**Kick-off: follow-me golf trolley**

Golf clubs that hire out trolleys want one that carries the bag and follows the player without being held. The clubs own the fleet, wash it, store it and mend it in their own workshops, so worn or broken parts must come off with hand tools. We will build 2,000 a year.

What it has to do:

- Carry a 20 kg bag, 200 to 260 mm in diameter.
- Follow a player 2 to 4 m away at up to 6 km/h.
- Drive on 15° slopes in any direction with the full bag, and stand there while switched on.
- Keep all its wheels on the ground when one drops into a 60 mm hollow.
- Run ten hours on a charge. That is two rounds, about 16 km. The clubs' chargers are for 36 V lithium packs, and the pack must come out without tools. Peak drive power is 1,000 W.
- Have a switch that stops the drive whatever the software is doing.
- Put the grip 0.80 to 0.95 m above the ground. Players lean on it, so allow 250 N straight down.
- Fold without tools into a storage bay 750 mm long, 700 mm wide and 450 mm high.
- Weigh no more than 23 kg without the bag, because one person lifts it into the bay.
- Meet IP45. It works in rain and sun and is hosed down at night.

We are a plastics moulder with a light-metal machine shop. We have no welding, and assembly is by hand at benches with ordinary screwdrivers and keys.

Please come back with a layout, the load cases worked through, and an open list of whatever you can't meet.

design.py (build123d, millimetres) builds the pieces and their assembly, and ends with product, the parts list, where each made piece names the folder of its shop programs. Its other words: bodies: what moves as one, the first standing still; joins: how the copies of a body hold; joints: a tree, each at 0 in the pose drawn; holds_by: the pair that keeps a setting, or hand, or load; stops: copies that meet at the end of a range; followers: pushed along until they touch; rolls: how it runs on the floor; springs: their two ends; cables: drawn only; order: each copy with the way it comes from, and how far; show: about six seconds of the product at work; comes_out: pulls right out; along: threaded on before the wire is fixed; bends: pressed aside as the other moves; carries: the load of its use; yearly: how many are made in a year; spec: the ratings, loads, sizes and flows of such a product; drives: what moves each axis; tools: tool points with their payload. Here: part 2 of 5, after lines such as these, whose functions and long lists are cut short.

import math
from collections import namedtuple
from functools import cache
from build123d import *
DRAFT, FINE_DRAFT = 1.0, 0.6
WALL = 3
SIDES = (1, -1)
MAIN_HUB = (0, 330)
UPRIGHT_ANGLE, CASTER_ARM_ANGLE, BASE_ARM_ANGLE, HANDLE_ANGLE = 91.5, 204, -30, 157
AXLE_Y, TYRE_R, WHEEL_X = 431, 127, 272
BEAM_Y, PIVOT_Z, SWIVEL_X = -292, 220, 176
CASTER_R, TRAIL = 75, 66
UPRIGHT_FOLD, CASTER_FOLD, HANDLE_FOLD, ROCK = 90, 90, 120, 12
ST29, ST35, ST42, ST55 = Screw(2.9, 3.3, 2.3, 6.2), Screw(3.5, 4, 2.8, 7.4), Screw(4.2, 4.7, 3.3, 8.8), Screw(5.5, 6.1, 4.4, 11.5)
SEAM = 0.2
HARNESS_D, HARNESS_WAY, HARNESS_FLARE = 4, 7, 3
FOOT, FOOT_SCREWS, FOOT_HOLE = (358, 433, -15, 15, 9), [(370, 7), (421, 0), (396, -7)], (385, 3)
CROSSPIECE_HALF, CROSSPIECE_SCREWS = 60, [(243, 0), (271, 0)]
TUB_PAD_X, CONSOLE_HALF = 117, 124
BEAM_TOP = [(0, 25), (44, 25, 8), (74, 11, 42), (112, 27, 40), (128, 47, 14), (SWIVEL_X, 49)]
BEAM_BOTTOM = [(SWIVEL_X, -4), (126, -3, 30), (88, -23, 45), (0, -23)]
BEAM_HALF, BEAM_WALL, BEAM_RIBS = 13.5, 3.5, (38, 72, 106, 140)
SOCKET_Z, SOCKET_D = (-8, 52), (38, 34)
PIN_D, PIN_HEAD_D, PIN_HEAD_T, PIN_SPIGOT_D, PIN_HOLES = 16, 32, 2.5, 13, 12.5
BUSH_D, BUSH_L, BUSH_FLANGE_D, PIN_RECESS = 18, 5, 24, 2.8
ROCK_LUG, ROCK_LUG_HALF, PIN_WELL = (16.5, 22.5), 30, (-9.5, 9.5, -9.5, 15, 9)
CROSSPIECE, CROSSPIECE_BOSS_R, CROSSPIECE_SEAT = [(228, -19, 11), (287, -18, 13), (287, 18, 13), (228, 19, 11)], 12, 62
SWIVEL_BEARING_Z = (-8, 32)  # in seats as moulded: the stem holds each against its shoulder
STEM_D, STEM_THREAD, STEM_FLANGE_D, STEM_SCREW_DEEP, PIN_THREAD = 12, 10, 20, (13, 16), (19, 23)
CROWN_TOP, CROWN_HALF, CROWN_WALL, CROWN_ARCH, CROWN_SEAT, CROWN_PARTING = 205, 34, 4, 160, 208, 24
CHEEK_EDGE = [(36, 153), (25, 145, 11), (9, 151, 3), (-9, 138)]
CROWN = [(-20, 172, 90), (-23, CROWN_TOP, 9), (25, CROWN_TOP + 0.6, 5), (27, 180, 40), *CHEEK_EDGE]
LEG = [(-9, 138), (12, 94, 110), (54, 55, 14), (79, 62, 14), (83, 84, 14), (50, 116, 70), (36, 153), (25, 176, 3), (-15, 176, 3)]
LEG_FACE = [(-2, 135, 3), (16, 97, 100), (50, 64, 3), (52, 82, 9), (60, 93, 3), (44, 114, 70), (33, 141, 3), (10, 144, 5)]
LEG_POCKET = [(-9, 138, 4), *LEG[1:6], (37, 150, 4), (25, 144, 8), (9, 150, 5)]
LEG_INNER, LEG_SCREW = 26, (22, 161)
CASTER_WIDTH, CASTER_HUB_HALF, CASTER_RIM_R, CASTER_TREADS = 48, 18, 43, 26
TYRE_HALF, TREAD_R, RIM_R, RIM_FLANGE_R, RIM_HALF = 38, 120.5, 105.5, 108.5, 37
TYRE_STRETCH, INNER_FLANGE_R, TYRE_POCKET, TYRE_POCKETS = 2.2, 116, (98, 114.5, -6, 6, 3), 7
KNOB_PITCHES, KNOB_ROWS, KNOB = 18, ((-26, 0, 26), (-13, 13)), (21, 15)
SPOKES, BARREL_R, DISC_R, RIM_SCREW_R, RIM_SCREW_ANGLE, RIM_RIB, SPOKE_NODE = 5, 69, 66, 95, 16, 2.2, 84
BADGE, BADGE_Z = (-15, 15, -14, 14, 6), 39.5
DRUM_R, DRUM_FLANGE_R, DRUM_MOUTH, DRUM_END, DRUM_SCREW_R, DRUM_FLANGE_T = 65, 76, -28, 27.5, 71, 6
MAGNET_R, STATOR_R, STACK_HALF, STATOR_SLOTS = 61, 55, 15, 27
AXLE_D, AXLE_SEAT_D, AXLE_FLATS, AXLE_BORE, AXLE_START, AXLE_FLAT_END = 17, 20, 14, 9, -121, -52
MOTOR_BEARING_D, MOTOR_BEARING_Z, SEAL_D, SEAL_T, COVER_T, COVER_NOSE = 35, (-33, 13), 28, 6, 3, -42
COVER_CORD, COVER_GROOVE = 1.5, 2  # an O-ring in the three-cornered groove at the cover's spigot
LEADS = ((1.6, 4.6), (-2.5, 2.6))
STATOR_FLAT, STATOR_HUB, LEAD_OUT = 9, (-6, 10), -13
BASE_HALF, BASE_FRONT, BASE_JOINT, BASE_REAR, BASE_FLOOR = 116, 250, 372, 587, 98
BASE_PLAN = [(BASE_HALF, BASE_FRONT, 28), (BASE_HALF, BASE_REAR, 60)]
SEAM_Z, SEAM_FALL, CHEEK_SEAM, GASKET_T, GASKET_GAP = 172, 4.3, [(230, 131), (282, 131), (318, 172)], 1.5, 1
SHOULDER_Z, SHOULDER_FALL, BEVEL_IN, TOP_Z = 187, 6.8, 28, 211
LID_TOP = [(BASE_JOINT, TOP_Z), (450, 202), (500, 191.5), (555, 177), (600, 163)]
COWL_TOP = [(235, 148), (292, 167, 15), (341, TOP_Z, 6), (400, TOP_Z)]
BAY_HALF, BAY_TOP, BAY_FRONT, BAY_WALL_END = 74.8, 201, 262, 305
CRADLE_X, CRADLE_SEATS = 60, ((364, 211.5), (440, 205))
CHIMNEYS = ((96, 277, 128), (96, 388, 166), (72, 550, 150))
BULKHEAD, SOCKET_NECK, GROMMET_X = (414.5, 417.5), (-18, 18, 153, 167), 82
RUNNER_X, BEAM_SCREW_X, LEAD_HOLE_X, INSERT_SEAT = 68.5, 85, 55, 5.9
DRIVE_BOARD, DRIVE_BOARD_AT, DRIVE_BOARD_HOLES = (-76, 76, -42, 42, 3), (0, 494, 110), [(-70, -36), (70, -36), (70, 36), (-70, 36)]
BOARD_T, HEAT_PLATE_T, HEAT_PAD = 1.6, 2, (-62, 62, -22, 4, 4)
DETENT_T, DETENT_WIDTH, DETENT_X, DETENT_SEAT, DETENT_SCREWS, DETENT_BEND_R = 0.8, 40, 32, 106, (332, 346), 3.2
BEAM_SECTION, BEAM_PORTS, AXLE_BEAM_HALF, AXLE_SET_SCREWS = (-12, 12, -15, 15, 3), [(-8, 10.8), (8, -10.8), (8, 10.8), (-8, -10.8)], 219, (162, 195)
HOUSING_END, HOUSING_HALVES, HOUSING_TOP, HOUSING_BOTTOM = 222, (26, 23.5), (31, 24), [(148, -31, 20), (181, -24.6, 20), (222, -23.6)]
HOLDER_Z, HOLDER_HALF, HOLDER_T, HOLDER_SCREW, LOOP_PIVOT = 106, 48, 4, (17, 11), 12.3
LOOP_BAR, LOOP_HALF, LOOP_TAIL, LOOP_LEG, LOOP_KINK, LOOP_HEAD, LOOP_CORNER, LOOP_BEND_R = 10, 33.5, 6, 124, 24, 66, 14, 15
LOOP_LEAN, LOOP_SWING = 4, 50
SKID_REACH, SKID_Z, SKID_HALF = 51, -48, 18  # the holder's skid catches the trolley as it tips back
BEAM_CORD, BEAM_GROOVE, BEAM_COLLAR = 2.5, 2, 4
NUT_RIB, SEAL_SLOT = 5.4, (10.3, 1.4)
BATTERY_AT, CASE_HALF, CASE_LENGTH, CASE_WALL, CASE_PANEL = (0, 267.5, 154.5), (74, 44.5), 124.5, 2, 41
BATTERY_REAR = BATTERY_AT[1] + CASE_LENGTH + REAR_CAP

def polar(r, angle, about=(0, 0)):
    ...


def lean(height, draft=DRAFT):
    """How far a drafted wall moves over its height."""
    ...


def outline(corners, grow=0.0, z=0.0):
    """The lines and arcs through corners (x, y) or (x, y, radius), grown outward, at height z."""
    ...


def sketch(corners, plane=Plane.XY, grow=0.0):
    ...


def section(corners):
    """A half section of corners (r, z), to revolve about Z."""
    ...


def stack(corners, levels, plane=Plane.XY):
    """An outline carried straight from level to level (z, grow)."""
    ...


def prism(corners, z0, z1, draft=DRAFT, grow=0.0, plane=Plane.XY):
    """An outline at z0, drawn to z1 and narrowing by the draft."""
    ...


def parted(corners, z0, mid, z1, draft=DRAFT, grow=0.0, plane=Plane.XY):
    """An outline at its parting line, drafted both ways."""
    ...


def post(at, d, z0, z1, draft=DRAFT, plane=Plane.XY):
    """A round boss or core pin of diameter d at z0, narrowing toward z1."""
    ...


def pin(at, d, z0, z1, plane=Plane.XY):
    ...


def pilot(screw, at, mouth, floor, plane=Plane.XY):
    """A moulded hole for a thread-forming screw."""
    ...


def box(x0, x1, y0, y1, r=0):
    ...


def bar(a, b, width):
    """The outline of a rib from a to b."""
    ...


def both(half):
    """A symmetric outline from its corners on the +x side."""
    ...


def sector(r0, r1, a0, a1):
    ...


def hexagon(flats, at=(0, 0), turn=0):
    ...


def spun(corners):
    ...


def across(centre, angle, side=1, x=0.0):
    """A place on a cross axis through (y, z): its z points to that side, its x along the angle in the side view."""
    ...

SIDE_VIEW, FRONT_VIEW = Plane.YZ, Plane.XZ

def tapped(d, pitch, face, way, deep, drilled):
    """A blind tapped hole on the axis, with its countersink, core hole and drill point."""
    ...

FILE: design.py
# Beam and crosspiece: origin on the pivot, in the beam's middle plane
def beam_holes():
    """What the slides from the front and the back form."""
    front = [pin((0, 0), BUSH_D, 0, 50, FRONT_VIEW), pin((0, 0), PIN_HEAD_D + 1, BEAM_HALF - PIN_RECESS, 50, FRONT_VIEW)]
    back = [pin((0, 0), BUSH_D, -50, 0, FRONT_VIEW), pin((0, 0), BUSH_FLANGE_D + 1, -50, 0.7 - BEAM_HALF, FRONT_VIEW)]
    return front, back


def beam_notch():
    """The crosspiece's lug rocks in it."""
    half, roof = ROCK_LUG_HALF + ROCK, ROCK_LUG[0] - 2.2
    return stack(both([(0, -roof), polar(roof, half / 2 - 90), polar(roof, half - 90), polar(40, half - 90)]), [(-20, 0), (-4, 0)], FRONT_VIEW)


def beam_room():
    roof = both([(0, 25), *BEAM_TOP[1:-1], (SWIVEL_X + 30, 50), (SWIVEL_X + 30, -50)])
    room = prism(box(-SWIVEL_X, SWIVEL_X, BEAM_WALL - BEAM_HALF, BEAM_HALF - BEAM_WALL), -25, 52) & stack(roof[1:], [(-20, -BEAM_WALL), (20, -BEAM_WALL)], FRONT_VIEW)
    return room - [post((s * SWIVEL_X, 0), SOCKET_D[1] + 0.2, 55, -26, FINE_DRAFT) for s in SIDES]


def make_beam():
    (z0, z1), (d0, d1), (low, high) = SOCKET_Z, SOCKET_D, SWIVEL_BEARING_Z
    profile, seat = BEAM_TOP[1:] + BEAM_BOTTOM[:-1], 13.96
    with BuildPart() as beam:
        extrude(sketch(both(profile), Plane(Pos(0, lean(25) - BEAM_HALF) * Rot(90 - DRAFT, 0, 0))), 16, dir=(0, *polar(1, -DRAFT)))
        fillet([e for e in beam.edges() if e.center().Z > 8 and e.center().Y < -10 and abs(e.center().X) < SWIVEL_X - 1], 4.5)
        split(bisect_by=FRONT_VIEW)
        mirror(about=FRONT_VIEW)
        ribs = [prism(bar((s * (x - 15), -15 * way), (s * (x + 15), 15 * way), 3.4), 50, -26, FINE_DRAFT) for x, way in zip(BEAM_RIBS, SIDES * 2) for s in SIDES]  # zigzag, against twist
        pads = [prism(box(-19, 19, -20, -7.4), 25, -26, FINE_DRAFT), prism(box(-19, 19, 7.6, 20), 25, -26, FINE_DRAFT)]
        for s in SIDES:
            with Locations((s * SWIVEL_X, 0)):
                add(spun([(0, z0), (d0 / 2 - 0.1, z0), (d0 / 2, BEAM_BOTTOM[0][1]), (d1 / 2, z1, 1), (0, z1)]))
                add(spun([(0, z0), (14.5, z0), (seat, z0 + 0.5), (seat, low + 8), (13.2, low + 8), (12.8, high), (seat, high), (seat, high + 8), (14.2, z1), (0, z1)]), mode=Mode.SUBTRACT)
        add([beam_room() - ribs - pads, *beam_holes()[0], *beam_holes()[1], beam_notch()], mode=Mode.SUBTRACT)
    return beam.part


CROSSPIECE_PLANE = Plane(Pos(0, -BEAM_Y, -PIVOT_Z) * across(MAIN_HUB, CASTER_ARM_ANGLE))
CROSSPIECE_FACE = BEAM_HALF + 0.5


def crosspiece_bore():
    middle = (CROSSPIECE_FACE + CROSSPIECE_SEAT) / 2
    bore = PIN_SPIGOT_D + 0.1
    front = post((0, 0), bore + 2 * lean(middle, FINE_DRAFT), 0, -middle, FINE_DRAFT, FRONT_VIEW)
    back = post((0, 0), bore + 2 * lean(CROSSPIECE_SEAT - middle, FINE_DRAFT), -CROSSPIECE_SEAT, -middle, FINE_DRAFT, FRONT_VIEW)
    return front, back + prism(box(*PIN_WELL), -CROSSPIECE_SEAT, -115, -DRAFT, plane=FRONT_VIEW)


ROCK_LUG_TOP, ROCK_LUG_FOOT = (polar(r, ROCK_LUG_HALF - 90) for r in ROCK_LUG)


def rock_lug_core():
    half = [((-z - 2 * WALL) * math.tan(math.radians(ROCK_LUG_HALF)), z) for z in (0.7 - CROSSPIECE_BOSS_R, ROCK_LUG_FOOT[1] + WALL)]
    return prism(both(half), 0, -CROSSPIECE_FACE - 19, FINE_DRAFT, 0.15, FRONT_VIEW)


def make_crosspiece():
    """A box between the caster arms, cored from both ends, round the boss of the beam's pin; the hollow lug under the boss stops the beam."""
    half = CROSSPIECE_HALF + 0.3
    boss = [pin((0, 0), 2 * CROSSPIECE_BOSS_R, -CROSSPIECE_FACE - 12, -CROSSPIECE_FACE, FRONT_VIEW), pin((0, 0), PIN_SPIGOT_D + 2 * WALL, -CROSSPIECE_SEAT, -CROSSPIECE_FACE - 1, FRONT_VIEW),
            stack(box(*PIN_WELL), [(-CROSSPIECE_SEAT - 22, 2.8), (4 - CROSSPIECE_SEAT, 2.8)], FRONT_VIEW)]
    with BuildPart() as piece:
        add(parted(CROSSPIECE, -half, 0, half, FINE_DRAFT, plane=CROSSPIECE_PLANE))
        for s in SIDES:
            add(prism(CROSSPIECE, s * half, s * 1.5, FINE_DRAFT, -WALL - lean(half, FINE_DRAFT), CROSSPIECE_PLANE), mode=Mode.SUBTRACT)
            for at in CROSSPIECE_SCREWS:
                add(post(at, 11.4, 0, s * (CROSSPIECE_HALF - 3), FINE_DRAFT, CROSSPIECE_PLANE))
                add(prism(bar((at[0], -17), (at[0], 17), 3), 0, s * (CROSSPIECE_HALF - 4), FINE_DRAFT, plane=CROSSPIECE_PLANE))
        add(boss)
        add([pilot(ST55, at, s * (CROSSPIECE_HALF - 2), s * floor, CROSSPIECE_PLANE) for s in SIDES for at, floor in zip(CROSSPIECE_SCREWS, (10, 12.2))], mode=Mode.SUBTRACT)
        for top, ends in ((polar(9, ROCK_LUG_HALF - 90), (CROSSPIECE_FACE + 22, CROSSPIECE_FACE + 0.3)), (ROCK_LUG_TOP, (CROSSPIECE_FACE + 0.3, BEAM_HALF - 6.5))):
            add(stack(both([top, ROCK_LUG_FOOT, (0, ROCK_LUG_FOOT[1] - 0.2)]), [(-y, 0) for y in ends], FRONT_VIEW))
        add([*crosspiece_bore(), rock_lug_core()], mode=Mode.SUBTRACT)
    return piece.part


PIN_UNDER_HEAD = BEAM_HALF - PIN_RECESS + 1
PIN_SHOULDER, PIN_END = PIN_UNDER_HEAD + CROSSPIECE_FACE, PIN_UNDER_HEAD + CROSSPIECE_SEAT  # the washer seats on the pin's end
PIN_PROFILE = [(PIN_SPIGOT_D / 2 - 0.8, PIN_END), (PIN_SPIGOT_D / 2, PIN_END - 0.8), (PIN_SPIGOT_D / 2, PIN_SHOULDER), (PIN_D / 2 - 0.35, PIN_SHOULDER), (PIN_D / 2 - 0.03, PIN_SHOULDER - 0.3),
               (PIN_D / 2 - 0.03, 0), (PIN_HEAD_D / 2, 0), (PIN_HEAD_D / 2, 0.4 - PIN_HEAD_T), (PIN_HEAD_D / 2 - 0.4, -PIN_HEAD_T)]


def make_pivot_pin():
    with BuildPart() as pivot:
        revolve(section([(0, PIN_END), *PIN_PROFILE, (0, -PIN_HEAD_T)]), Axis.Z)
        add(tapped(8, 1.25, PIN_END, -1, *PIN_THREAD), mode=Mode.SUBTRACT)
        add([pin((s * PIN_HOLES, 0), 4, -PIN_HEAD_T, 0) for s in SIDES], mode=Mode.SUBTRACT)
    return pivot.part


@cache
def make_pivot_bush():
    with BuildPart() as bush:
        revolve(section([(PIN_D / 2, 1), (BUSH_FLANGE_D / 2, 1), (BUSH_FLANGE_D / 2, 0), (BUSH_D / 2 + 0.07, 0), (BUSH_D / 2 + 0.07, 1 - BUSH_L), (PIN_D / 2, 1 - BUSH_L)]), Axis.Z)
    return bush.part


# Casters: origin on the floor under the swivel
STEM_SHOULDER, STEM_TOP, STEM_FOOT = PIVOT_Z + SWIVEL_BEARING_Z[0], PIVOT_Z + SWIVEL_BEARING_Z[1] + 8, CROWN_SEAT - 23
STEM_SEAT = STEM_D / 2 - 0.005
STEM_UPPER = [(STEM_SEAT - 0.5, STEM_TOP), (STEM_SEAT, STEM_TOP - 0.5), (STEM_SEAT, STEM_SHOULDER), (8, STEM_SHOULDER), (8, STEM_SHOULDER - 1), (STEM_FLANGE_D / 2, STEM_SHOULDER - 1)]
STEM_LOWER = [(STEM_FLANGE_D / 2, CROWN_SEAT), (STEM_THREAD / 2, CROWN_SEAT), (STEM_THREAD / 2, STEM_FOOT + 1), (STEM_THREAD / 2 - 1, STEM_FOOT)]


@cache
def make_swivel_stem():
    with BuildPart() as stem:
        revolve(section([(0, STEM_TOP), *STEM_UPPER, *STEM_LOWER, (0, STEM_FOOT)]), Axis.Z)
        add(tapped(6, 1, STEM_TOP, -1, *STEM_SCREW_DEEP), mode=Mode.SUBTRACT)
    return stem.part


SWIVEL_SPACER = (STEM_D + 0.2, 16, SWIVEL_BEARING_Z[0] + 8, SWIVEL_BEARING_Z[1])
WHEEL_SPACER = (8.2, 12, 7 - CASTER_HUB_HALF, CASTER_HUB_HALF - 7)


def spacer(bore, outside, z0, z1):
    with BuildPart() as tube:
        revolve(section(box(bore / 2, outside / 2, z0, z1)), Axis.Z)
    return tube.part


@cache
def make_swivel_spacer():
    return spacer(*SWIVEL_SPACER)


@cache
def make_swivel_cap():
    with BuildPart() as cap:
        revolve(section([(0, 5), (15, 4.6, 2), (15.5, 0), (14.25, 0), (14.2, -4.5), (13.7, -5), (12.2, -5), (12, 2.4), (0, 2.6)]), Axis.Z)
    return cap.part


CROWN_INNER = CROWN_HALF - CROWN_WALL - 0.3
CROWN_CEILING = CROWN_SEAT - 5.5


def crown_room():
    """The fork's inside, open to the back and below; its walls are at their size at the leg screws."""
    front = [(-2, 132), (-15.5, 172, 86), (-18.5, 215), (60, 215), (60, 132)]
    across_it = both([(CROWN_INNER, 120), (CROWN_INNER, CROWN_CEILING, 8)])
    walls = stack(across_it, [(-60, lean(60 - LEG_SCREW[0], FINE_DRAFT)), (30, -lean(30 + LEG_SCREW[0], FINE_DRAFT))], FRONT_VIEW)
    return walls & stack(front, [(-40, 0), (40, 0)], SIDE_VIEW)


def crown_holes():
    cheeks = [pin(LEG_SCREW, 4.5, s * 27, s * 40, SIDE_VIEW) + pin(LEG_SCREW, 9, s * (CROWN_HALF - 1.2), s * 40, SIDE_VIEW) for s in SIDES]
    return *cheeks, pin((0, 0), STEM_THREAD + 0.3, CROWN_CEILING - 3, CROWN_SEAT + 5) + post((0, 0), STEM_FLANGE_D + 1, CROWN_SEAT + 5, CROWN_SEAT)


@cache
def make_fork_crown():
    with BuildPart() as crown:
        add(stack(CROWN, [(-40, 0), (40, 0)], SIDE_VIEW))
        add(stack(both([(CROWN_HALF, 120), (CROWN_HALF, CROWN_TOP + 0.1, 11)]), [(-40, 0.06), (-CROWN_PARTING, 0.06), (30, 0.06 - lean(30 + CROWN_PARTING, FINE_DRAFT))], FRONT_VIEW), mode=Mode.INTERSECT)
        add(spun([(0, CROWN_TOP - 2), (20, CROWN_TOP - 2), (18.5, CROWN_SEAT + 3, 1), (17, CROWN_SEAT + 3), (15.5, CROWN_SEAT), (0, CROWN_SEAT)]))
        add(crown_room(), mode=Mode.SUBTRACT)
        add(prism(both([(LEG_INNER - 2, 120), (LEG_INNER - 2, CROWN_ARCH, 4)]), 30, -10, plane=FRONT_VIEW), mode=Mode.SUBTRACT)
        add(list(crown_holes()), mode=Mode.SUBTRACT)
    return crown.part


@cache
def fork_leg(nut_pocket):
    """Its tongue lies inside the crown's cheek and its shoulder on the cheek's edge."""
    axle = (TRAIL, CASTER_R)
    cheek = stack([(-30, 124), (-30, 190), (50, 190), (50, 163), *CHEEK_EDGE], [(0, 0.05), (40, 0.05)], SIDE_VIEW)
    with BuildPart() as leg:
        add(prism(LEG, LEG_INNER, CROWN_HALF - 0.5, plane=SIDE_VIEW))
        add(prism(LEG_FACE, CROWN_HALF - 1, CROWN_HALF + 0.6, 25, plane=SIDE_VIEW))
        add(cheek - crown_room(), mode=Mode.SUBTRACT)
        ribs = [prism(bar((12, 150), axle, 2.6), CROWN_HALF, LEG_INNER - 1, plane=SIDE_VIEW), post(axle, 19.6 if nut_pocket else 16, CROWN_HALF, LEG_INNER - 1, plane=SIDE_VIEW)]
        add(prism(LEG_POCKET, LEG_INNER, CROWN_HALF - 3.7, grow=-WALL, plane=SIDE_VIEW) - ribs, mode=Mode.SUBTRACT)
        add(post(axle, 15.4, LEG_INNER + 1, CASTER_HUB_HALF, 10, SIDE_VIEW))
        add([pin(axle, 8.2, 0, 40, SIDE_VIEW), pin(LEG_SCREW, 4.5, 0, 40, SIDE_VIEW)], mode=Mode.SUBTRACT)
        if nut_pocket:
            add(prism(hexagon(13.3, axle), CROWN_HALF + 1, LEG_INNER + 2.5, FINE_DRAFT, plane=SIDE_VIEW), mode=Mode.SUBTRACT)
    return leg.part


@cache
def make_right_fork_leg():
    return fork_leg(False)


@cache
def make_left_fork_leg():
    with BuildPart() as leg:
        mirror(fork_leg(True), Plane.YZ)
    return leg.part


@cache
def make_caster_tyre():
    w, r = CASTER_WIDTH / 2, CASTER_R
    skin = [(CASTER_RIM_R - 3, -w + 7), (CASTER_RIM_R + 2, -w + 2, 4), (r - 17, -w - 1, 20), (r - 3.2, -w + 2, 9), (r + 0.7, 0, 45), (r - 3.2, w - 2, 9), (r - 17, w + 1, 20), (CASTER_RIM_R + 2, w - 2, 4), (CASTER_RIM_R - 3, w - 7)]
    outside = spun(skin)
    pitch = 360 / CASTER_TREADS
    diamond = [(0, -6.6), (7.4, 0), (0, 6.6), (-7.4, 0)]
    blocks = [Rot(0, 0, pitch * (k + row % 2 / 2)) * Pos(0, 0, 8 * row) * stack(diamond, [(r - 6.5, 0), (r + 2, 0)], Plane.YZ) for row in range(-2, 3) for k in range(CASTER_TREADS)]
    with BuildPart() as tyre:
        revolve(section([(x - 1.2 * (x > r - 5), z * (1 - 0.06 * (x > r - 5)), *rest) for x, z, *rest in skin]), Axis.Z)
        add(outside & Compound(blocks))
    return tyre.part


@cache
def make_caster_rim():
    w, r, hub = CASTER_WIDTH / 2, CASTER_RIM_R, CASTER_HUB_HALF
    seat = 10.97
    half = [(seat, hub), (14, hub), (14.5, 1.5), (r - 8, 1.5), (r - 7, w - 3), (r - 0.5, w - 3, 1), (r - 0.5, w - 4.5), (r - 3, w - 7)]
    with BuildPart() as rim:
        revolve(section([(9, hub - 7), (seat, hub - 7), *half, *[(x, -z, *rest) for x, z, *rest in reversed(half)], (seat, 7 - hub), (9, 7 - hub)]), Axis.Z)
        with PolarLocations((r + 7) / 2, 8):
            Box(r - 20, 2.2, 2 * hub - 3)
    return rim.part


@cache
def make_wheel_spacer():
    return spacer(*WHEEL_SPACER)


# Drive wheel and its hub motor
@cache
def make_drive_tyre():
    w, (wide, long) = TYRE_HALF, KNOB
    outer, inner = ([(RIM_R - TYRE_STRETCH, RIM_HALF - WALL), (flange + 0.3, RIM_HALF - WALL), (flange + 0.4, w - 0.5), (TREAD_R - 0.6, w, 3)] for flange in (RIM_FLANGE_R, INNER_FLANGE_R))
    shape = both([(0, -wide / 2), (long / 2, -wide / 3.5), (long / 2, wide / 3.5), (0, wide / 2)])
    knob = prism(shape, TREAD_R - 2, TYRE_R, 25, 1.7, Plane.YZ) - post((0, 0), 8, TYRE_R + 0.5, TYRE_R - 1.8, 30, Plane.YZ)
    with BuildPart() as tyre:
        revolve(section([*outer, (TREAD_R, 0), *[(r, -z, *rest) for r, z, *rest in reversed(inner)], (RIM_R - TYRE_STRETCH - 0.5, 0)]), Axis.Z)
        add([Rot(0, 0, 360 / KNOB_PITCHES * (k + odd / 2)) * Pos(0, 0, z) * knob for k in range(KNOB_PITCHES) for odd, row in enumerate(KNOB_ROWS) for z in row])
        add([Rot(0, 0, 360 / SPOKES * (k + 0.5)) * parted(box(RIM_R - 6, RIM_R + 2.2, -3.2, 3.2), -w, 0, w, -FINE_DRAFT, -0.4) for k in range(SPOKES)], mode=Mode.SUBTRACT)
        add([Rot(0, 0, 360 / SPOKES * (k / TYRE_POCKETS + 0.5)) * prism(box(*TYRE_POCKET), -w, w - 9, FINE_DRAFT) for k in range(SPOKES * TYRE_POCKETS) if k % TYRE_POCKETS], mode=Mode.SUBTRACT)
    return tyre.part


RIM_SCREWS = [polar(RIM_SCREW_R, 360 / SPOKES * k + s * (RIM_SCREW_ANGLE - 0.2)) for k in range(SPOKES) for s in SIDES]
DRUM_SCREWS = [polar(DRUM_SCREW_R, 360 / SPOKES * (k + 0.5)) for k in range(SPOKES)]
COVER_SCREWS = [polar(DRUM_SCREW_R, 360 / SPOKES * k) for k in range(SPOKES)]


@cache
def rim_half(flange):
    """Ring and branching spokes, from the joint in the middle plane to the edge."""
    edge, ring_in = RIM_HALF, RIM_R - WALL
    ribs = [((SPOKE_NODE, 0), (ring_in + 1, 0))]
    for s in SIDES:
        ribs += [((DISC_R, s * 11), (SPOKE_NODE, 0)), ((DISC_R, s * 14), (ring_in + 1, s * (RIM_SCREW_ANGLE - 3.6))), ((DISC_R, s * 15), (ring_in + 1, s * (RIM_SCREW_ANGLE + 3.6)))]
    with BuildPart() as half:
        revolve(section([(ring_in - 0.5, 0), (RIM_R - 0.5, 0), (RIM_R, edge - WALL), (flange, edge - WALL), (flange, edge, 1), (ring_in, edge)]), Axis.Z)
        for turn in range(0, 360, 360 // SPOKES):
            add([post(polar(SPOKE_NODE, turn), 5.4, 0, edge - 2, FINE_DRAFT), *(prism(bar(*(polar(r, turn + a) for r, a in rib), RIM_RIB + 0.4), 0, edge - 2, FINE_DRAFT) for rib in ribs)])
        add([Rot(0, 0, 360 / SPOKES * (k + 0.5)) * prism(box(RIM_R - 2, RIM_R + 2.2, -3.2, 3.2), edge - WALL + 0.5, 0, FINE_DRAFT) for k in range(SPOKES)])
    return half.part

@cache
def make_outer_rim():
    with BuildPart() as rim:
        add(rim_half(RIM_FLANGE_R))
        add(spun([(0, 0), (BARREL_R, 0), (BARREL_R - 1, DRUM_END + 1), (DISC_R, RIM_HALF - 1, 1), (43, BADGE_Z + 0.5), (22, BADGE_Z + 1), (21.5, BADGE_Z), (0, BADGE_Z)]))
        add(spun([(0, -1), (DRUM_R + 0.6, -1), (DRUM_R, DRUM_END + 1), (DISC_R - 3, RIM_HALF - 4), (43, BADGE_Z - 2.5), (0, BADGE_Z - WALL)]), mode=Mode.SUBTRACT)
        add([post(at, 10, 0, 16) for at in RIM_SCREWS])
        add([pilot(ST35, at, 0, 13.5) for at in RIM_SCREWS], mode=Mode.SUBTRACT)
        add([pin((s * 8, 0), 4, BADGE_Z - 5, BADGE_Z + 1) for s in SIDES], mode=Mode.SUBTRACT)
    return rim.part


@cache
def make_inner_rim():
    flange = DRUM_MOUTH + DRUM_FLANGE_T
    with BuildPart() as rim:
        mirror(rim_half(INNER_FLANGE_R), Plane.XY)
        add(spun([(0, flange), (DRUM_FLANGE_R + 1, flange), (RIM_R - 9, -RIM_HALF + 1), (RIM_R - 9, -RIM_HALF - 1), (0, -RIM_HALF - 1)]), mode=Mode.SUBTRACT)
        add(post((0, 0), 2 * BARREL_R, 0, flange, FINE_DRAFT))
        add([post(at, 9.4, 0, flange) for at in DRUM_SCREWS])
        add(post((0, 0), 2 * DRUM_R + 1.2, 1, flange - 1, FINE_DRAFT), mode=Mode.SUBTRACT)
        add([pilot(ST42, at, flange, 0.1) for at in DRUM_SCREWS], mode=Mode.SUBTRACT)
        add([post(at, 10, 0, -4) for at in RIM_SCREWS])
        add([post(at, ST35.head + 0.8, -RIM_HALF, -4, FINE_DRAFT) for at in RIM_SCREWS], mode=Mode.SUBTRACT)
        add([pin(at, ST35.clear, -5, 0) for at in RIM_SCREWS], mode=Mode.SUBTRACT)
    return rim.part


@cache
def make_wheel_badge():
    with BuildPart() as badge:
        add(prism(box(*BADGE), 0, 2, 8))
        add([post((s * 8, 0), 4.14, 0, -4, FINE_DRAFT) for s in SIDES])
    return badge.part


BEARING_R = MOTOR_BEARING_D / 2 - 0.01
DRUM_BORE = [(MAGNET_R + COVER_GROOVE, DRUM_MOUTH), (MAGNET_R + 0.05, DRUM_MOUTH + COVER_GROOVE), (MAGNET_R + 0.05, STACK_HALF)]
DRUM_SEAT = [(BEARING_R + 0.5, MOTOR_BEARING_Z[1] - 1), (BEARING_R, MOTOR_BEARING_Z[1] - 0.5), (BEARING_R, MOTOR_BEARING_Z[1] + 10)]


def drum(bore, seat, mouth=DRUM_MOUTH):
    """The turning housing, with its bore and bearing seat as given."""
    flange, floor = DRUM_MOUTH + DRUM_FLANGE_T, DRUM_END - WALL
    with BuildPart() as part:
        revolve(section([(0, DRUM_END + 1), (DRUM_R - 0.9, DRUM_END, 3), (DRUM_R, flange), (DRUM_FLANGE_R - 0.2, flange), (DRUM_FLANGE_R, mouth), *bore, (MAGNET_R - 1.5, bore[-1][1]),
                         (MAGNET_R - 2, floor, 2), (BEARING_R + 4.6, floor, 1.5), (BEARING_R + 4, seat[0][1]), *seat, (BEARING_R - 2.5, seat[-1][1]), (BEARING_R - 2.7, floor + 0.5), (0, floor + 0.5)]), Axis.Z)
    return part.part


@cache
def make_motor_drum():
    with BuildPart() as part:
        add(drum(DRUM_BORE, DRUM_SEAT))
        add([pin(at, 4, DRUM_MOUTH, 0) for at in COVER_SCREWS] + [pin(at, 4.5, DRUM_MOUTH, 0) for at in DRUM_SCREWS], mode=Mode.SUBTRACT)
    return part.part


COVER_FACE = DRUM_MOUTH - COVER_T
COVER_BORE = [(BEARING_R + 0.5, MOTOR_BEARING_Z[0] + 10), (BEARING_R, MOTOR_BEARING_Z[0] + 9.5), (BEARING_R, MOTOR_BEARING_Z[0]), (SEAL_D / 2, MOTOR_BEARING_Z[0]), (SEAL_D / 2, MOTOR_BEARING_Z[0] - SEAL_T - 0.5)]
COVER_SPIGOT = [(DRUM_FLANGE_R, DRUM_MOUTH), (MAGNET_R, DRUM_MOUTH), (MAGNET_R, DRUM_MOUTH + COVER_GROOVE + 2), (MAGNET_R - 0.5, DRUM_MOUTH + COVER_GROOVE + 2.5)]


def motor_cover(bore, spigot):
    with BuildPart() as part:
        revolve(section([(AXLE_D / 2 + 1, COVER_NOSE), (SEAL_D / 2 + 3, COVER_NOSE, 1.5), (BEARING_R + 3.5, COVER_FACE - 2.5, 2), (56, COVER_FACE - 2, 2), (60, COVER_FACE, 2), (DRUM_FLANGE_R, COVER_FACE),
                         *spigot, (MAGNET_R - 3, spigot[-1][1]), (MAGNET_R - 3.5, DRUM_MOUTH - 1.5, 1.5), (BEARING_R + 4.4, DRUM_MOUTH - 2, 1.5), (BEARING_R + 4, bore[0][1]), *bore, (AXLE_D / 2 + 1.2, bore[-1][1])]), Axis.Z)
    return part.part


@cache
def make_motor_cover():
    with BuildPart() as part:
        add(motor_cover(COVER_BORE, COVER_SPIGOT))
        add([pin(at, 4.5, COVER_FACE - 1, DRUM_MOUTH) for at in COVER_SCREWS + DRUM_SCREWS], mode=Mode.SUBTRACT)
    return part.part


AXLE_END, AXLE_BORE_END = MOTOR_BEARING_Z[1] + 10, LEAD_OUT - 5
AXLE_INNER = [(AXLE_D / 2 - 1, AXLE_START), (AXLE_D / 2, AXLE_START + 1), (AXLE_D / 2, MOTOR_BEARING_Z[0] + 10), (AXLE_SEAT_D / 2, MOTOR_BEARING_Z[0] + 10)]
AXLE_OUTER = [(AXLE_SEAT_D / 2, MOTOR_BEARING_Z[1]), (AXLE_D / 2, MOTOR_BEARING_Z[1]), (AXLE_D / 2, AXLE_END - 0.8), (AXLE_D / 2 - 0.8, AXLE_END)]
LEAD_WINDOW = (-21, -7, AXLE_BORE - 1, -2)


@cache
def make_motor_axle():
    """Hollow for the motor's lead, which leaves by a window toward x; flats take the torque at both ends."""
    z0, z1, wide, floor = LEAD_WINDOW
    with BuildPart() as axle:
        revolve(section([(AXLE_BORE / 2 + 0.5, AXLE_START), *AXLE_INNER, *AXLE_OUTER, (0, AXLE_END), (0, AXLE_BORE_END + 0.3 * AXLE_BORE), (AXLE_BORE / 2, AXLE_BORE_END), (AXLE_BORE / 2, AXLE_START + 0.5)]), Axis.Z)
        add([stack(box(s * AXLE_FLATS / 2, s * 12, -12, 12), [(AXLE_START - 1, 0), (AXLE_FLAT_END, 0)]) for s in SIDES], mode=Mode.SUBTRACT)
        add(stack(box(STATOR_FLAT, 12, -12, 12), [(STATOR_HUB[0], 0), (MOTOR_BEARING_Z[1] + 1, 0)]), mode=Mode.SUBTRACT)
        with BuildSketch(Plane.YZ.offset(floor)):
            with Locations((0, (z0 + z1) / 2)):
                SlotOverall(z1 - z0, wide, rotation=90)
        extrude(amount=15, mode=Mode.SUBTRACT)
    return axle.part


@cache
def make_stator():
    """Laminations and coils on a spider, with the Hall sensor board."""
    with BuildPart() as stator:
        revolve(section([(0, STATOR_HUB[0]), (16, STATOR_HUB[0]), (16, -1), (33, -1), (33, -STACK_HALF), (38, -STACK_HALF), (38, STACK_HALF), (33, STACK_HALF), (33, 3), (16, 3), (16, STATOR_HUB[1]), (0, STATOR_HUB[1])]), Axis.Z)
        with PolarLocations(0, STATOR_SLOTS):
            add(stack(box(37, STATOR_R - 1, -2.5, 2.5), [(-STACK_HALF, 0), (STACK_HALF, 0)]) + stack(box(STATOR_R - 2.2, STATOR_R - 0.25, -5, 5), [(-STACK_HALF, 0), (STACK_HALF, 0)])
                + stack(box(-4.2, 4.2, -STACK_HALF - 4, STACK_HALF + 4, 3), [(40, 0), (STATOR_R - 3, 0)], Plane.YZ))
        add(stack(sector(34, 52, 160, 200), [(-STACK_HALF - 5.5, 0), (-STACK_HALF - 3.5, 0)]))
        add(pin((0, 0), AXLE_SEAT_D - 0.05, -10, 12) & stack(box(-12, STATOR_FLAT, -12, 12), [(-10, 0), (12, 0)]), mode=Mode.SUBTRACT)
    return stator.part


@cache
def make_magnet_ring():
    with BuildPart() as rotor:
        revolve(section(box(STATOR_R + 0.5, MAGNET_R, -STACK_HALF, STACK_HALF)), Axis.Z)
        with PolarLocations(STATOR_R + 1, 30):
            Box(4, 1, 2 * STACK_HALF, mode=Mode.SUBTRACT)
    return rotor.part


@cache
def make_cover_seal():
    with BuildPart() as seal:
        Torus(MAGNET_R + 0.3 * COVER_GROOVE, COVER_CORD / 2)
    return seal.part


@cache
def make_lead_grommet():
    """It lines the axle's window."""
    z0, z1, wide, _ = LEAD_WINDOW
    with BuildPart() as grommet:
        for start, end, grow, mode in ((6, 10.1, 0.15, Mode.ADD), (10.1, 11, 0.8, Mode.ADD), (5, 12, -0.8, Mode.SUBTRACT)):
            with BuildSketch(Plane.YZ.offset(start)):
                with Locations((0, (z0 + z1) / 2)):
                    SlotOverall(z1 - z0 + 2 * grow, wide + 2 * grow, rotation=90)
            extrude(amount=end - start, mode=mode)
    return grommet.part


@cache
def make_lead_seal():
    """It plugs the axle round the leads, and its head plugs the beam's bore."""
    with BuildPart() as seal:
        revolve(section([(0, -4), (AXLE_D / 2 - 0.4, -4), (AXLE_D / 2 + 0.5, -3), (AXLE_D / 2 + 0.5, 0), (AXLE_BORE / 2 + 0.3, 0), (AXLE_BORE / 2 + 0.3, 7), (AXLE_BORE / 2 - 0.3, 8), (0, 8)]), Axis.Z)
        add(stack(box(-AXLE_FLATS / 2 - 0.5, AXLE_FLATS / 2 + 0.5, -12, 12), [(-5, 0), (9, 0)]), mode=Mode.INTERSECT)
        add([pin((x, 0), d, -5, 9) for x, d in LEADS], mode=Mode.SUBTRACT)
    return seal.part


@cache
def make_axle_seal():
    with BuildPart() as seal:
        revolve(section([(AXLE_D / 2, 1), (SEAL_D / 2 - 2, 1.5), (SEAL_D / 2 - 2, SEAL_T), (SEAL_D / 2, SEAL_T), (SEAL_D / 2, 0), (AXLE_D / 2, 0)]), Axis.Z)
    return seal.part


# Base shells, in the trolley's own axes
def seam_z(y):
    return SEAM_Z - lean(y - BASE_JOINT, SEAM_FALL)


def side_block(corners, grow=0.0, half=150):
    """An outline in the side view, drawn right across."""
    return stack(corners, [(-half, grow), (half, grow)], SIDE_VIEW)


def slab(y0, y1, x0=-150, x1=150, z0=0, z1=400):
    return stack(box(x0, x1, y0, y1), [(z0, 0), (z1, 0)])


def under_seam(lift=0.0):
    line = [*CHEEK_SEAM, (BASE_JOINT, SEAM_Z), (700, seam_z(700))]
    return side_block([*((y, z + lift) for y, z in line), (700, 0), (line[0][0], 0)], half=200)


SEAM_PLANE = Pos(0, BASE_JOINT, SEAM_Z) * Rot(-SEAM_FALL, 0, 0)
REAR_WALL = Pos(0, BASE_REAR - lean(SEAM_Z - HOLDER_Z), HOLDER_Z) * Rot(-DRAFT, 0, 0)
BASE_ARM_PLANE = Plane(across(MAIN_HUB, BASE_ARM_ANGLE))
AXLE_PLANE = Plane((0, AXLE_Y, TYRE_R), x_dir=(0, 1, 0), z_dir=(1, 0, 0))
TUB_SCREWS = [BASE_ARM_PLANE.from_local_coords(at) for at in FOOT_SCREWS]


def tub_seat(z):
    """Across the trolley to the flat under a screw's head, inside the tub."""
    return BASE_HALF - WALL - lean(SEAM_Z - z - 6)


def tub_skin(inset=0.0):
    with BuildPart() as skin:
        add(prism(both(BASE_PLAN), SEAM_Z, BASE_FLOOR + inset, grow=-inset))
        fillet(skin.edges().group_by(Axis.Z)[0], 7 - inset)
    return skin.part


def tub_holes(side):
    """What a side's slide forms."""
    holes = [pin(at, ST55.clear, side * 108, side * 140, BASE_ARM_PLANE) for at in FOOT_SCREWS]
    holes.append(prism(box(*BEAM_SECTION), side * 130, side * 108, FINE_DRAFT, 0.4, AXLE_PLANE))
    holes.append(prism(box(*BEAM_SECTION), side * (TUB_PAD_X + 0.5), side * 130, -FINE_DRAFT, BEAM_GROOVE, AXLE_PLANE))
    return holes + [post(FOOT_HOLE, 8, 130, 108, FINE_DRAFT, BASE_ARM_PLANE)] * (side > 0)


def tub_rear_holes():
    return [pin((s * HOLDER_SCREW[0], HOLDER_Z + HOLDER_SCREW[1]), 5.7, -BASE_REAR + 8, -BASE_REAR - 40, FRONT_VIEW) for s in SIDES]


def tub_wells():
    """Room for the heads of the screws that go in from below."""
    wells = [post((s * x, y), 11.6, BASE_FLOOR - 1, top - WALL) for x, y, top in CHIMNEYS for s in SIDES]
    return wells + [post((s * BEAM_SCREW_X, AXLE_Y), 12, BASE_FLOOR - 1, TYRE_R + BEAM_SECTION[2] - 4) for s in SIDES]


def bay_mouth(z0, z1, y1):
    return prism(box(-BAY_HALF, BAY_HALF, 200, y1), z0, z1, -FINE_DRAFT)


def make_tub():
    floor, (y0, y1), beam_z = BASE_FLOOR + WALL - 0.5, BULKHEAD, TYRE_R + BEAM_SECTION[2]
    cx, cy, board_z = DRIVE_BOARD_AT
    plate_z, bay_floor = board_z - HEAT_PAD[4] - HEAT_PLATE_T, BATTERY_AT[2] - CASE_HALF[1] - 0.1
    inside = [prism(box(-120, 120, y0, y1), SEAM_Z, floor, -FINE_DRAFT, -0.5)]
    for s in SIDES:
        inside += [prism(bar((s * (BAY_HALF + 1.9), BASE_FRONT), (s * (BAY_HALF + 1.9), BAY_WALL_END), 3.8), floor, SEAM_Z, FINE_DRAFT),
                   prism(bar((s * (BAY_HALF + 1.9), 380), (s * (BAY_HALF + 1.9), y0 + 1), 3.8), floor, 140, FINE_DRAFT),
                   prism(bar((s * 45, BATTERY_REAR + 0.2), (s * 45, y0 + 1), 3), 140, floor, -FINE_DRAFT, -0.3),
                   prism(bar((s * RUNNER_X, BAY_FRONT), (s * RUNNER_X, y0 + 1), 2.6), floor, bay_floor) & side_block([(BAY_FRONT + 1, 90), (BAY_FRONT + 2, 105), (BAY_FRONT + 18, 114), (420, 114), (420, 90)]),
                   post((s * BEAM_SCREW_X, AXLE_Y), 18, floor, beam_z)]
        inside += [post((s * x, y), 17.6, floor, top) for x, y, top in CHIMNEYS]
    inside += [prism(bar((-120, y), (120, y), 2.2), floor, plate_z) for y in (312, 358, cy - 24, cy + 24)]
    wall_y = CHIMNEYS[-1][1]  # a cross wall and four ribs take the bag's weight from the loop's holder
    inside += [prism(bar((-120, wall_y), (120, wall_y), 3), floor, HOLDER_Z + 30, FINE_DRAFT)]
    for seat in (REAR_WALL * Pos(s * HOLDER_SCREW[0], -WALL, HOLDER_SCREW[1]) for s in SIDES):  # each pair keeps a nut from turning, and has a slot for its seal
        x, y, z = seat.position
        slot = prism(box(x - SEAL_SLOT[0] / 2, x + SEAL_SLOT[0] / 2, y - SEAL_SLOT[1], BASE_REAR + 1), z - 2.9, HOLDER_Z + 25, -FINE_DRAFT)
        inside += [prism(bar((x + k * NUT_RIB, wall_y), (x + k * NUT_RIB, BASE_REAR), 2.8), floor, HOLDER_Z + 24, FINE_DRAFT) - slot for k in SIDES]
    inside += [post((cx + x, cy + y), 7, floor, board_z) for x, y in DRIVE_BOARD_HOLES] + [post((DETENT_X, y), 7.4, floor, DETENT_SEAT) for y in DETENT_SCREWS]
    with BuildPart() as tub:
        add(tub_skin())
        for s in SIDES:
            add(prism(box(*FOOT), s * 110, s * TUB_PAD_X, 3, 1, BASE_ARM_PLANE))
            add(prism(box(-29, 29, -23, 34, 7), s * 110, s * TUB_PAD_X, 3, plane=AXLE_PLANE))
            add(prism(box(*BEAM_SECTION), s * TUB_PAD_X, s * (TUB_PAD_X + BEAM_COLLAR), 3, BEAM_GROOVE + WALL, AXLE_PLANE))
        add(prism(box(2 - HOLDER_HALF, HOLDER_HALF - 2, BASE_REAR - 12, BASE_REAR), SEAM_Z, BASE_FLOOR))
        add(tub_skin(WALL) - inside, mode=Mode.SUBTRACT)
        add([bay_mouth(BASE_FLOOR - 1, SEAM_Z + 1, BAY_FRONT)], mode=Mode.SUBTRACT)
        add(under_seam(), mode=Mode.INTERSECT)
        add([slab(p.Y - 6, p.Y + 6, s * 100, s * tub_seat(p.Z), p.Z - 6, p.Z + 8) for p in TUB_SCREWS for s in SIDES], mode=Mode.SUBTRACT)
        add([*tub_holes(1), *tub_holes(-1), *tub_rear_holes(), *tub_wells()], mode=Mode.SUBTRACT)
        add([pin((s * x, y), ST42.clear, top - 4, top + 1) for x, y, top in CHIMNEYS for s in SIDES] + [pin((s * BEAM_SCREW_X, AXLE_Y), 6.6, beam_z - 5, beam_z + 1) for s in SIDES], mode=Mode.SUBTRACT)
        add([pilot(ST29, (cx + x, cy + y), board_z, floor) for x, y in DRIVE_BOARD_HOLES] + [pilot(ST29, (DETENT_X, y), DETENT_SEAT, floor - 0.5) for y in DETENT_SCREWS], mode=Mode.SUBTRACT)
        add([prism(box(x0 - 0.1, x1 + 0.1, y0 - 4, y1 + 4), z0, SEAM_Z, -DRAFT) for x0, x1, z0 in (SOCKET_NECK[:3], (GROMMET_X - 4, GROMMET_X + 4, GROMMET_Z - 4))], mode=Mode.SUBTRACT)
    return tub.part


GROMMET_Z = round(seam_z(BULKHEAD[1]) - 4, 1)


def lid_skin(inset=0.0):
    plan = [(BASE_HALF, 300), BASE_PLAN[1]]
    shoulder = Plane(Pos(0, BASE_JOINT, SHOULDER_Z) * Rot(-SHOULDER_FALL, 0, 0))
    reach, slope = (BASE_REAR - BASE_JOINT) / math.cos(math.radians(SHOULDER_FALL)), BEVEL_IN / (TOP_Z - SHOULDER_Z)
    top = Edge.make_spline([Vector(-150, y, z - inset) for y, z in LID_TOP])
    with BuildPart() as skin:
        add(prism(both(plan), 154, TOP_Z + 2, grow=-inset))
        add(stack(both([(BASE_HALF, -200), (BASE_HALF, reach, BASE_PLAN[1][2])]), [(z, -z * slope - 1.5 * inset - 0.5) for z in (-25, 32)], shoulder), mode=Mode.INTERSECT)
        add(Solid.extrude(Face(Wire([top, *Wire.make_polygon([top @ 1, (-150, 600, 100), (-150, BASE_JOINT, 100), top @ 0], close=False).edges()])), (300, 0, 0)), mode=Mode.INTERSECT)
    return skin.part


def lid_bosses(chimneys, room):
    posts = [post((s * x, y), 8.4, top, TOP_Z, -FINE_DRAFT) for x, y, top in chimneys for s in SIDES]
    return posts, [pilot(ST42, (s * x, y), top, TOP_Z) & (room + slab(y - 5, y + 5, z1=top + 15)) for x, y, top in chimneys for s in SIDES]


def make_lid():
    (y0, y1), (seat_y, seat_z) = BULKHEAD, CRADLE_SEATS[1]
    posts, pilots = lid_bosses(CHIMNEYS[1:], lid_skin(WALL))
    ribs = [prism(box(-120, 120, y0, y1), 160, TOP_Z, -FINE_DRAFT, -0.5)] + [post((s * CRADLE_X, seat_y), 12, seat_z - 13, TOP_Z, -DRAFT) for s in SIDES]
    ribs += [prism(bar((-120, seat_y), (120, seat_y), 2), seat_z - 24, TOP_Z, -FINE_DRAFT)]  # ties the cradle's two rear feet
    ribs += [prism(bar((x, y1 - 1), (x, BASE_REAR), 1.8), 160, TOP_Z, -FINE_DRAFT) & lid_skin(WALL - 1) - lid_skin(WALL + 7) for x in (-33, 33)]
    with BuildPart() as lid:
        add(lid_skin())
        add(lid_skin(WALL) - ribs, mode=Mode.SUBTRACT)
        add([under_seam(GASKET_GAP), slab(300, BASE_JOINT + SEAM)], mode=Mode.SUBTRACT)
        add([p - (slab(380, 560, z0=165) - lid_skin(WALL - 1)) for p in posts])
        add([post((s * CRADLE_X, seat_y), 15, seat_z - 3.5, seat_z, 5) for s in SIDES])
        add(pilots + [post((s * CRADLE_X, seat_y), INSERT_SEAT, seat_z, seat_z - 10.5, FINE_DRAFT) for s in SIDES], mode=Mode.SUBTRACT)
    return lid.part


def cowl_skin(inset=0.0):
    with BuildPart() as skin:
        add(prism(both(BASE_PLAN), 120, TOP_Z + 5, grow=0.4 - inset))
        add(stack(both([(BASE_HALF + BEVEL_IN, 100), (BASE_HALF + BEVEL_IN, 2 * SHOULDER_Z - TOP_Z), (BASE_HALF - 2 * BEVEL_IN, 2 * TOP_Z - SHOULDER_Z)]), [(-200, -inset - 0.3), (-420, -inset - 0.3)], FRONT_VIEW), mode=Mode.INTERSECT)
        add(side_block([*COWL_TOP, (COWL_TOP[-1][0], 100), (COWL_TOP[0][0], 100)], -inset), mode=Mode.INTERSECT)
    return skin.part


def cowl_mouth():
    return prism(box(-BAY_HALF - 1.2, BAY_HALF + 1.2, 200, 345), BAY_TOP, 120, -FINE_DRAFT)


def make_cowl():
    """The lid's front part, arched over the battery's mouth."""
    seat_y, seat_z = CRADLE_SEATS[0]
    posts, pilots = lid_bosses(CHIMNEYS[:1], cowl_skin(WALL))
    ribs = [prism(bar((s * (BAY_HALF + 2.8), BASE_FRONT), (s * (BAY_HALF + 2.8), BAY_WALL_END), 3.6), TOP_Z, 120, FINE_DRAFT) for s in SIDES]
    ribs += [prism(bar((s * RUNNER_X, 346), (s * RUNNER_X, 380), 2.4), TOP_Z, BATTERY_AT[2] + CASE_HALF[1] + 0.3) for s in SIDES]
    ribs += [post((s * CRADLE_X, seat_y), 12, BAY_TOP, TOP_Z, -DRAFT) for s in SIDES]
    with BuildPart() as cowl:
        add(cowl_skin())
        add(cowl_skin(-1.5) & prism(box(-BAY_HALF - 9, BAY_HALF + 9, 268, 345), 150, BAY_TOP + 8))
        add(cowl_skin(WALL) - ribs, mode=Mode.SUBTRACT)
        add([under_seam(), slab(BASE_JOINT - SEAM, 450), cowl_mouth()], mode=Mode.SUBTRACT)
        add([p & cowl_skin(WALL - 1) for p in posts] + [post((s * CRADLE_X, seat_y), 14, seat_z - 1.5, seat_z, 5) for s in SIDES])
        add(pilots + [post((s * CRADLE_X, seat_y), INSERT_SEAT, seat_z, BAY_TOP - 1, FINE_DRAFT) for s in SIDES], mode=Mode.SUBTRACT)
    return cowl.part


SEAM_LONG = (BASE_REAR - BASE_JOINT) / math.cos(math.radians(SEAM_FALL))
GASKET = both([(BASE_HALF - 3.8, BULKHEAD[0] - BASE_JOINT - 0.4), (BASE_HALF - 3.8, 0.5), (BASE_HALF - 0.3, 0.5), (BASE_HALF - 0.5, SEAM_LONG - 0.5, BASE_PLAN[1][2] - 0.5)])
GASKET_HOLE = both([(BASE_HALF - 3.8, BULKHEAD[1] - BASE_JOINT + 0.7, 2), (BASE_HALF - 4, SEAM_LONG - 4, BASE_PLAN[1][2] - 4)])


def make_lid_gasket():
    with BuildPart() as gasket:
        extrude(sketch(GASKET) - sketch(GASKET_HOLE), GASKET_T, dir=(0, 0, 1))
    return gasket.part


def make_harness_grommet():
    """It fills its notch in the bulkhead: z along the harness."""
    with BuildPart() as grommet:
        add([stack(box(-w, w, -w, 4), [(z0, 0), (z1, 0)]) for w, z0, z1 in ((6, -3, -1.3), (4.2, -1.3, 1.3), (6, 1.3, 3))])
        add(pin((0, 0), HARNESS_D, -4, 4), mode=Mode.SUBTRACT)
    return grommet.part


# Axle beam and housings: z across the trolley, y up
def beam_section():
    bore = sketch(box(-AXLE_D / 2 - 0.15, AXLE_D / 2 + 0.15, -AXLE_FLATS / 2 - 0.1, AXLE_FLATS / 2 + 0.1)) & Face(Wire.make_circle(AXLE_D / 2 + 0.1))
    return sketch(box(*BEAM_SECTION)) - bore - [Pos(at) * Face(Wire.make_circle(ST42.pilot / 2)) for at in BEAM_PORTS]


def make_axle_beam():
    with BuildPart() as beam:
        extrude(beam_section(), AXLE_BEAM_HALF, dir=(0, 0, 1), both=True)
        for s in SIDES:
            add([pin((0, s * x), 8, -20, 0, Plane.XZ) for x in AXLE_SET_SCREWS] + [pin((0, s * BEAM_SCREW_X), 6, 0, 20, Plane.XZ), pin((0, s * LEAD_HOLE_X), 13, 0, 20, Plane.YZ)], mode=Mode.SUBTRACT)
    return beam.part


@cache
def make_beam_seal():
    """As it lies round the beam."""
    path = Wire(outline(box(*BEAM_SECTION), BEAM_GROOVE / 2))
    with BuildPart() as seal:
        sweep(Plane(path @ 0, z_dir=path % 0) * Face(Wire.make_circle(BEAM_CORD / 2)), path)
    return seal.part


def housing_skin(inset=0.0):
    (w0, w1), (t0, t1), root, end = HOUSING_HALVES, HOUSING_TOP, TUB_PAD_X - inset, HOUSING_END - inset
    bottom = [(root, HOUSING_BOTTOM[0][1] - 1 + inset), *((min(x, end), z + inset, *r) for x, z, *r in HOUSING_BOTTOM)]
    with BuildPart() as skin:
        add(stack([(y, x, *r) for x, y, *r in [*bottom, (end, t1 - inset), (root, t0 - inset)]], [(-40, 0), (40, 0)], Plane.YZ))
        add(stack(both([(w0 - inset, root), (w1 - inset, end)]), [(-50, 0), (50, 0)], Plane.XZ), mode=Mode.INTERSECT)
        fillet([e for e in skin.edges() if abs(e.center().X) > 5 and root + 1 < e.center().Z < end - 0.5 and abs(e.tangent_at(0.5).Z) > 0.5], 7 - inset)
    return skin.part


def housing_holes():
    return [pin((0, x), 8.6, -60, -18, Plane.XZ) for x in AXLE_SET_SCREWS]


@cache
def make_axle_housing():
    x0, x1, y0, y1, _ = BEAM_SECTION
    ribs = [prism(bar((-30, y), (30, y), 3.4), AXLE_BEAM_HALF + 1, TUB_PAD_X + 30, FINE_DRAFT) for y in (-8, 8)]
    ribs += [prism(bar((x, -40), (x, 40), 3.4), AXLE_BEAM_HALF + 1, TUB_PAD_X + 30, FINE_DRAFT) for x in (-8, 8)]
    with BuildPart() as housing:
        add(housing_skin())
        fillet(housing.edges().group_by(Axis.Z)[-1], 2.5)
        add([housing_skin(WALL) - ribs, prism(box(x0, x1, y0, y1), AXLE_BEAM_HALF, TUB_PAD_X, -FINE_DRAFT, 0.1)], mode=Mode.SUBTRACT)
        add([post((0, 0), AXLE_D + 0.8, AXLE_BEAM_HALF - 1, HOUSING_END + 1), *housing_holes()], mode=Mode.SUBTRACT)
        add([pin(at, ST42.clear, AXLE_BEAM_HALF - 1, HOUSING_END + 1) for at in BEAM_PORTS[:2]], mode=Mode.SUBTRACT)
    return housing.part


# Foot loop and its holder: y out from the rear wall
EAR_INNER, EAR_OUTER = LOOP_HALF - LOOP_BAR / 2 - 0.15, LOOP_HALF + LOOP_BAR / 2 + 0.6
EAR_T = 4.8


def on_loop(along, off, swing=0):
    return polar(off, -LOOP_LEAN - swing, polar(along, 90 - LOOP_LEAN - swing, (LOOP_PIVOT, 0)))


def holder_holes(side):
    return pin((LOOP_PIVOT, 0), 5.3, side * 18, side * 80, SIDE_VIEW)


def holder_window(side):
    """Through the plate to the lower stop, drafted toward the tub."""
    return prism(box(side * EAR_INNER, side * EAR_OUTER, -9, 6), 1, -31, FINE_DRAFT, lean(LOOP_PIVOT + 1, FINE_DRAFT), FRONT_VIEW)


def make_loop_holder():
    half = LOOP_BAR / 2
    ears = [(0, -17), (29.5, -16, 3), (29, 16, 11), (0, 17.8)]
    up_stop = [(1, 12.4), on_loop(12.2, -half), on_loop(16.2, -half), (1, 16.8)]
    down_stop = [on_loop(10.5, half, LOOP_SWING), on_loop(16, half, LOOP_SWING), (28.6, -8), (23.6, -8.5)]
    skid_web = [(2, 16), (9, 16), (SKID_REACH - 2, SKID_Z + 10), (SKID_REACH - 2, SKID_Z + 3), (28, SKID_Z + 3), (2, -11)]
    with BuildPart() as holder:
        add(prism(box(-HOLDER_HALF, HOLDER_HALF, -12, 18, 3), 0, -HOLDER_T, plane=FRONT_VIEW))
        add(prism(box(-EAR_T / 2, EAR_T / 2, -60, 30), 0, -SKID_REACH, FINE_DRAFT, plane=FRONT_VIEW) & side_block(skid_web))
        add(prism(box(-SKID_HALF, SKID_HALF, SKID_Z, SKID_Z + 4), -20, -SKID_REACH - 1, FINE_DRAFT, plane=FRONT_VIEW) & stack(box(-SKID_HALF - 1, SKID_HALF + 1, 24, SKID_REACH, 8), [(-60, 0), (0, 0)]))
        for s in SIDES:
            slots = [prism(box(s * EAR_INNER, s * EAR_OUTER, *zs), -31, -HOLDER_T, FINE_DRAFT, lean(31 - LOOP_PIVOT, FINE_DRAFT), FRONT_VIEW) for zs in ((-30, -8.6), (5.6, 30))]
            add(prism(box(s * (EAR_INNER - EAR_T), s * (EAR_OUTER + EAR_T), -30, 30), 0, -30, FINE_DRAFT, lean(LOOP_PIVOT, FINE_DRAFT), FRONT_VIEW) & side_block(ears))
            add([*slots, holder_window(s)], mode=Mode.SUBTRACT)
            add([stack(stop, [(s * (EAR_INNER - 1), 0), (s * (EAR_OUTER + 1), 0)], SIDE_VIEW) for stop in (up_stop, down_stop)])
            add([holder_holes(s), pin((s * HOLDER_SCREW[0], HOLDER_SCREW[1]), 5.5, 1, -HOLDER_T - 1, FRONT_VIEW)], mode=Mode.SUBTRACT)
    return holder.part


def loop_path():
    """The bar's way as a bender takes it, from the right leg's end."""
    kink, corner = lean(LOOP_BEND_R, LOOP_KINK / 2), lean(LOOP_BEND_R, 22.5)
    half = [("FEED", LOOP_TAIL + LOOP_LEG - kink), ("BEND", LOOP_KINK), ("FEED", LOOP_HEAD - LOOP_CORNER - kink - corner), ("TURN", -90),
            ("BEND", 45), ("FEED", LOOP_CORNER * math.sqrt(2) - 2 * corner), ("BEND", 45)]
    return [*half, ("FEED", 2 * (LOOP_HALF - LOOP_CORNER - corner)), *((move, -v if move == "TURN" else v) for move, v in reversed(half))]


def make_foot_loop():
    at = Location(Plane((LOOP_HALF, 0, -LOOP_TAIL), x_dir=(0, -1, 0), z_dir=(0, 0, 1)))
    bar_section, axis = sketch(box(-LOOP_BAR / 2, LOOP_BAR / 2, -LOOP_BAR / 2, LOOP_BAR / 2)), Axis((LOOP_BEND_R, 0, 0), (0, 1, 0))
    with BuildPart() as loop:
        for move, v in loop_path():
            if move == "FEED":
                add(at * Solid.extrude(bar_section, (0, 0, v)))
            if move == "BEND":
                add(at * Solid.revolve(bar_section, v, axis))
            at *= {"FEED": Pos(0, 0, v), "TURN": Rot(0, 0, v), "BEND": Pos(LOOP_BEND_R, 0) * Rot(0, v, 0) * Pos(-LOOP_BEND_R, 0)}[move]
        add(pin((0, 0), 5.2, -50, 50, SIDE_VIEW), mode=Mode.SUBTRACT)
    return loop.part


# Controller and battery catch
def bare_board(size, holes, d=3.2):
    with BuildPart() as board:
        extrude(sketch(box(*size)), BOARD_T, dir=(0, 0, 1))
        add([pin(at, d, 0, BOARD_T) for at in holes], mode=Mode.SUBTRACT)
    return board.part


def make_drive_board():
    return bare_board(DRIVE_BOARD, DRIVE_BOARD_HOLES)


HEAT_PLATE, HEAT_PLATE_HOLE = (-80, 80, -45, 43, 6), 7.4


def make_heat_plate():
    with BuildPart() as plate:
        extrude(sketch(box(*HEAT_PLATE)), HEAT_PLATE_T, dir=(0, 0, 1))
        add([pin(at, HEAT_PLATE_HOLE, 0, HEAT_PLATE_T) for at in DRIVE_BOARD_HOLES], mode=Mode.SUBTRACT)
    return plate.part


def make_heat_pad():
    with BuildPart() as pad:
        extrude(sketch(box(*HEAT_PAD[:4])), HEAT_PAD[4] + 0.5, dir=(0, 0, 1))
    return pad.part


DETENT_PATH = [("FEED", 53.5), ("BEND", 45), ("FEED", 5), ("BEND", -90), ("FEED", 6)]
DETENT_START = DETENT_SCREWS[0] - 5
DETENT_FREE = 6  # the nose is bent up so many degrees further than it sits


def make_detent_spring():
    """A leaf whose nose presses the battery home by the flange of its rear cap: x along it, from its fixed end."""
    at, strip = Location(), sketch(box(-DETENT_WIDTH / 2, DETENT_WIDTH / 2, 0, DETENT_T), Plane.YZ)
    with BuildPart() as leaf:
        for move, v in DETENT_PATH:
            if move == "FEED":
                add(at * Solid.extrude(strip, (v, 0, 0)))
                at *= Pos(v, 0)
            else:
                centre = DETENT_T + DETENT_BEND_R if v > 0 else -DETENT_BEND_R
                add(at * Solid.revolve(strip, abs(v), Axis((0, 0, centre), (0, -v, 0))))
                at *= Pos(0, 0, centre) * Rot(0, -v, 0) * Pos(0, 0, -centre)
        add([pin((y - DETENT_START, 0), 3.2, -1, 2) for y in DETENT_SCREWS], mode=Mode.SUBTRACT)
    return leaf.part


# Battery: z toward the casters, y up
def case_outline():
    (w, h), p = CASE_HALF, CASE_PANEL
    top = [(5.5, h, 2), (7.5, p, 1), (w - 12, p, 1), (w - 10, h, 2), (w, h, 5)]
    return both(top + [(x, -y, r) for x, y, r in reversed(top)])


def case_room():
    w, p = CASE_HALF[0] - CASE_WALL, CASE_PANEL - CASE_WALL
    top = [(4.4, p - 3.2, 2), (5, p, 0.6), (w - 7.8, p, 0.6), (w - 7.2, p - 3.2, 2), (w, p - 3.2, 0.6)]
    return both(top + [(x, -y, r) for x, y, r in reversed(top)])
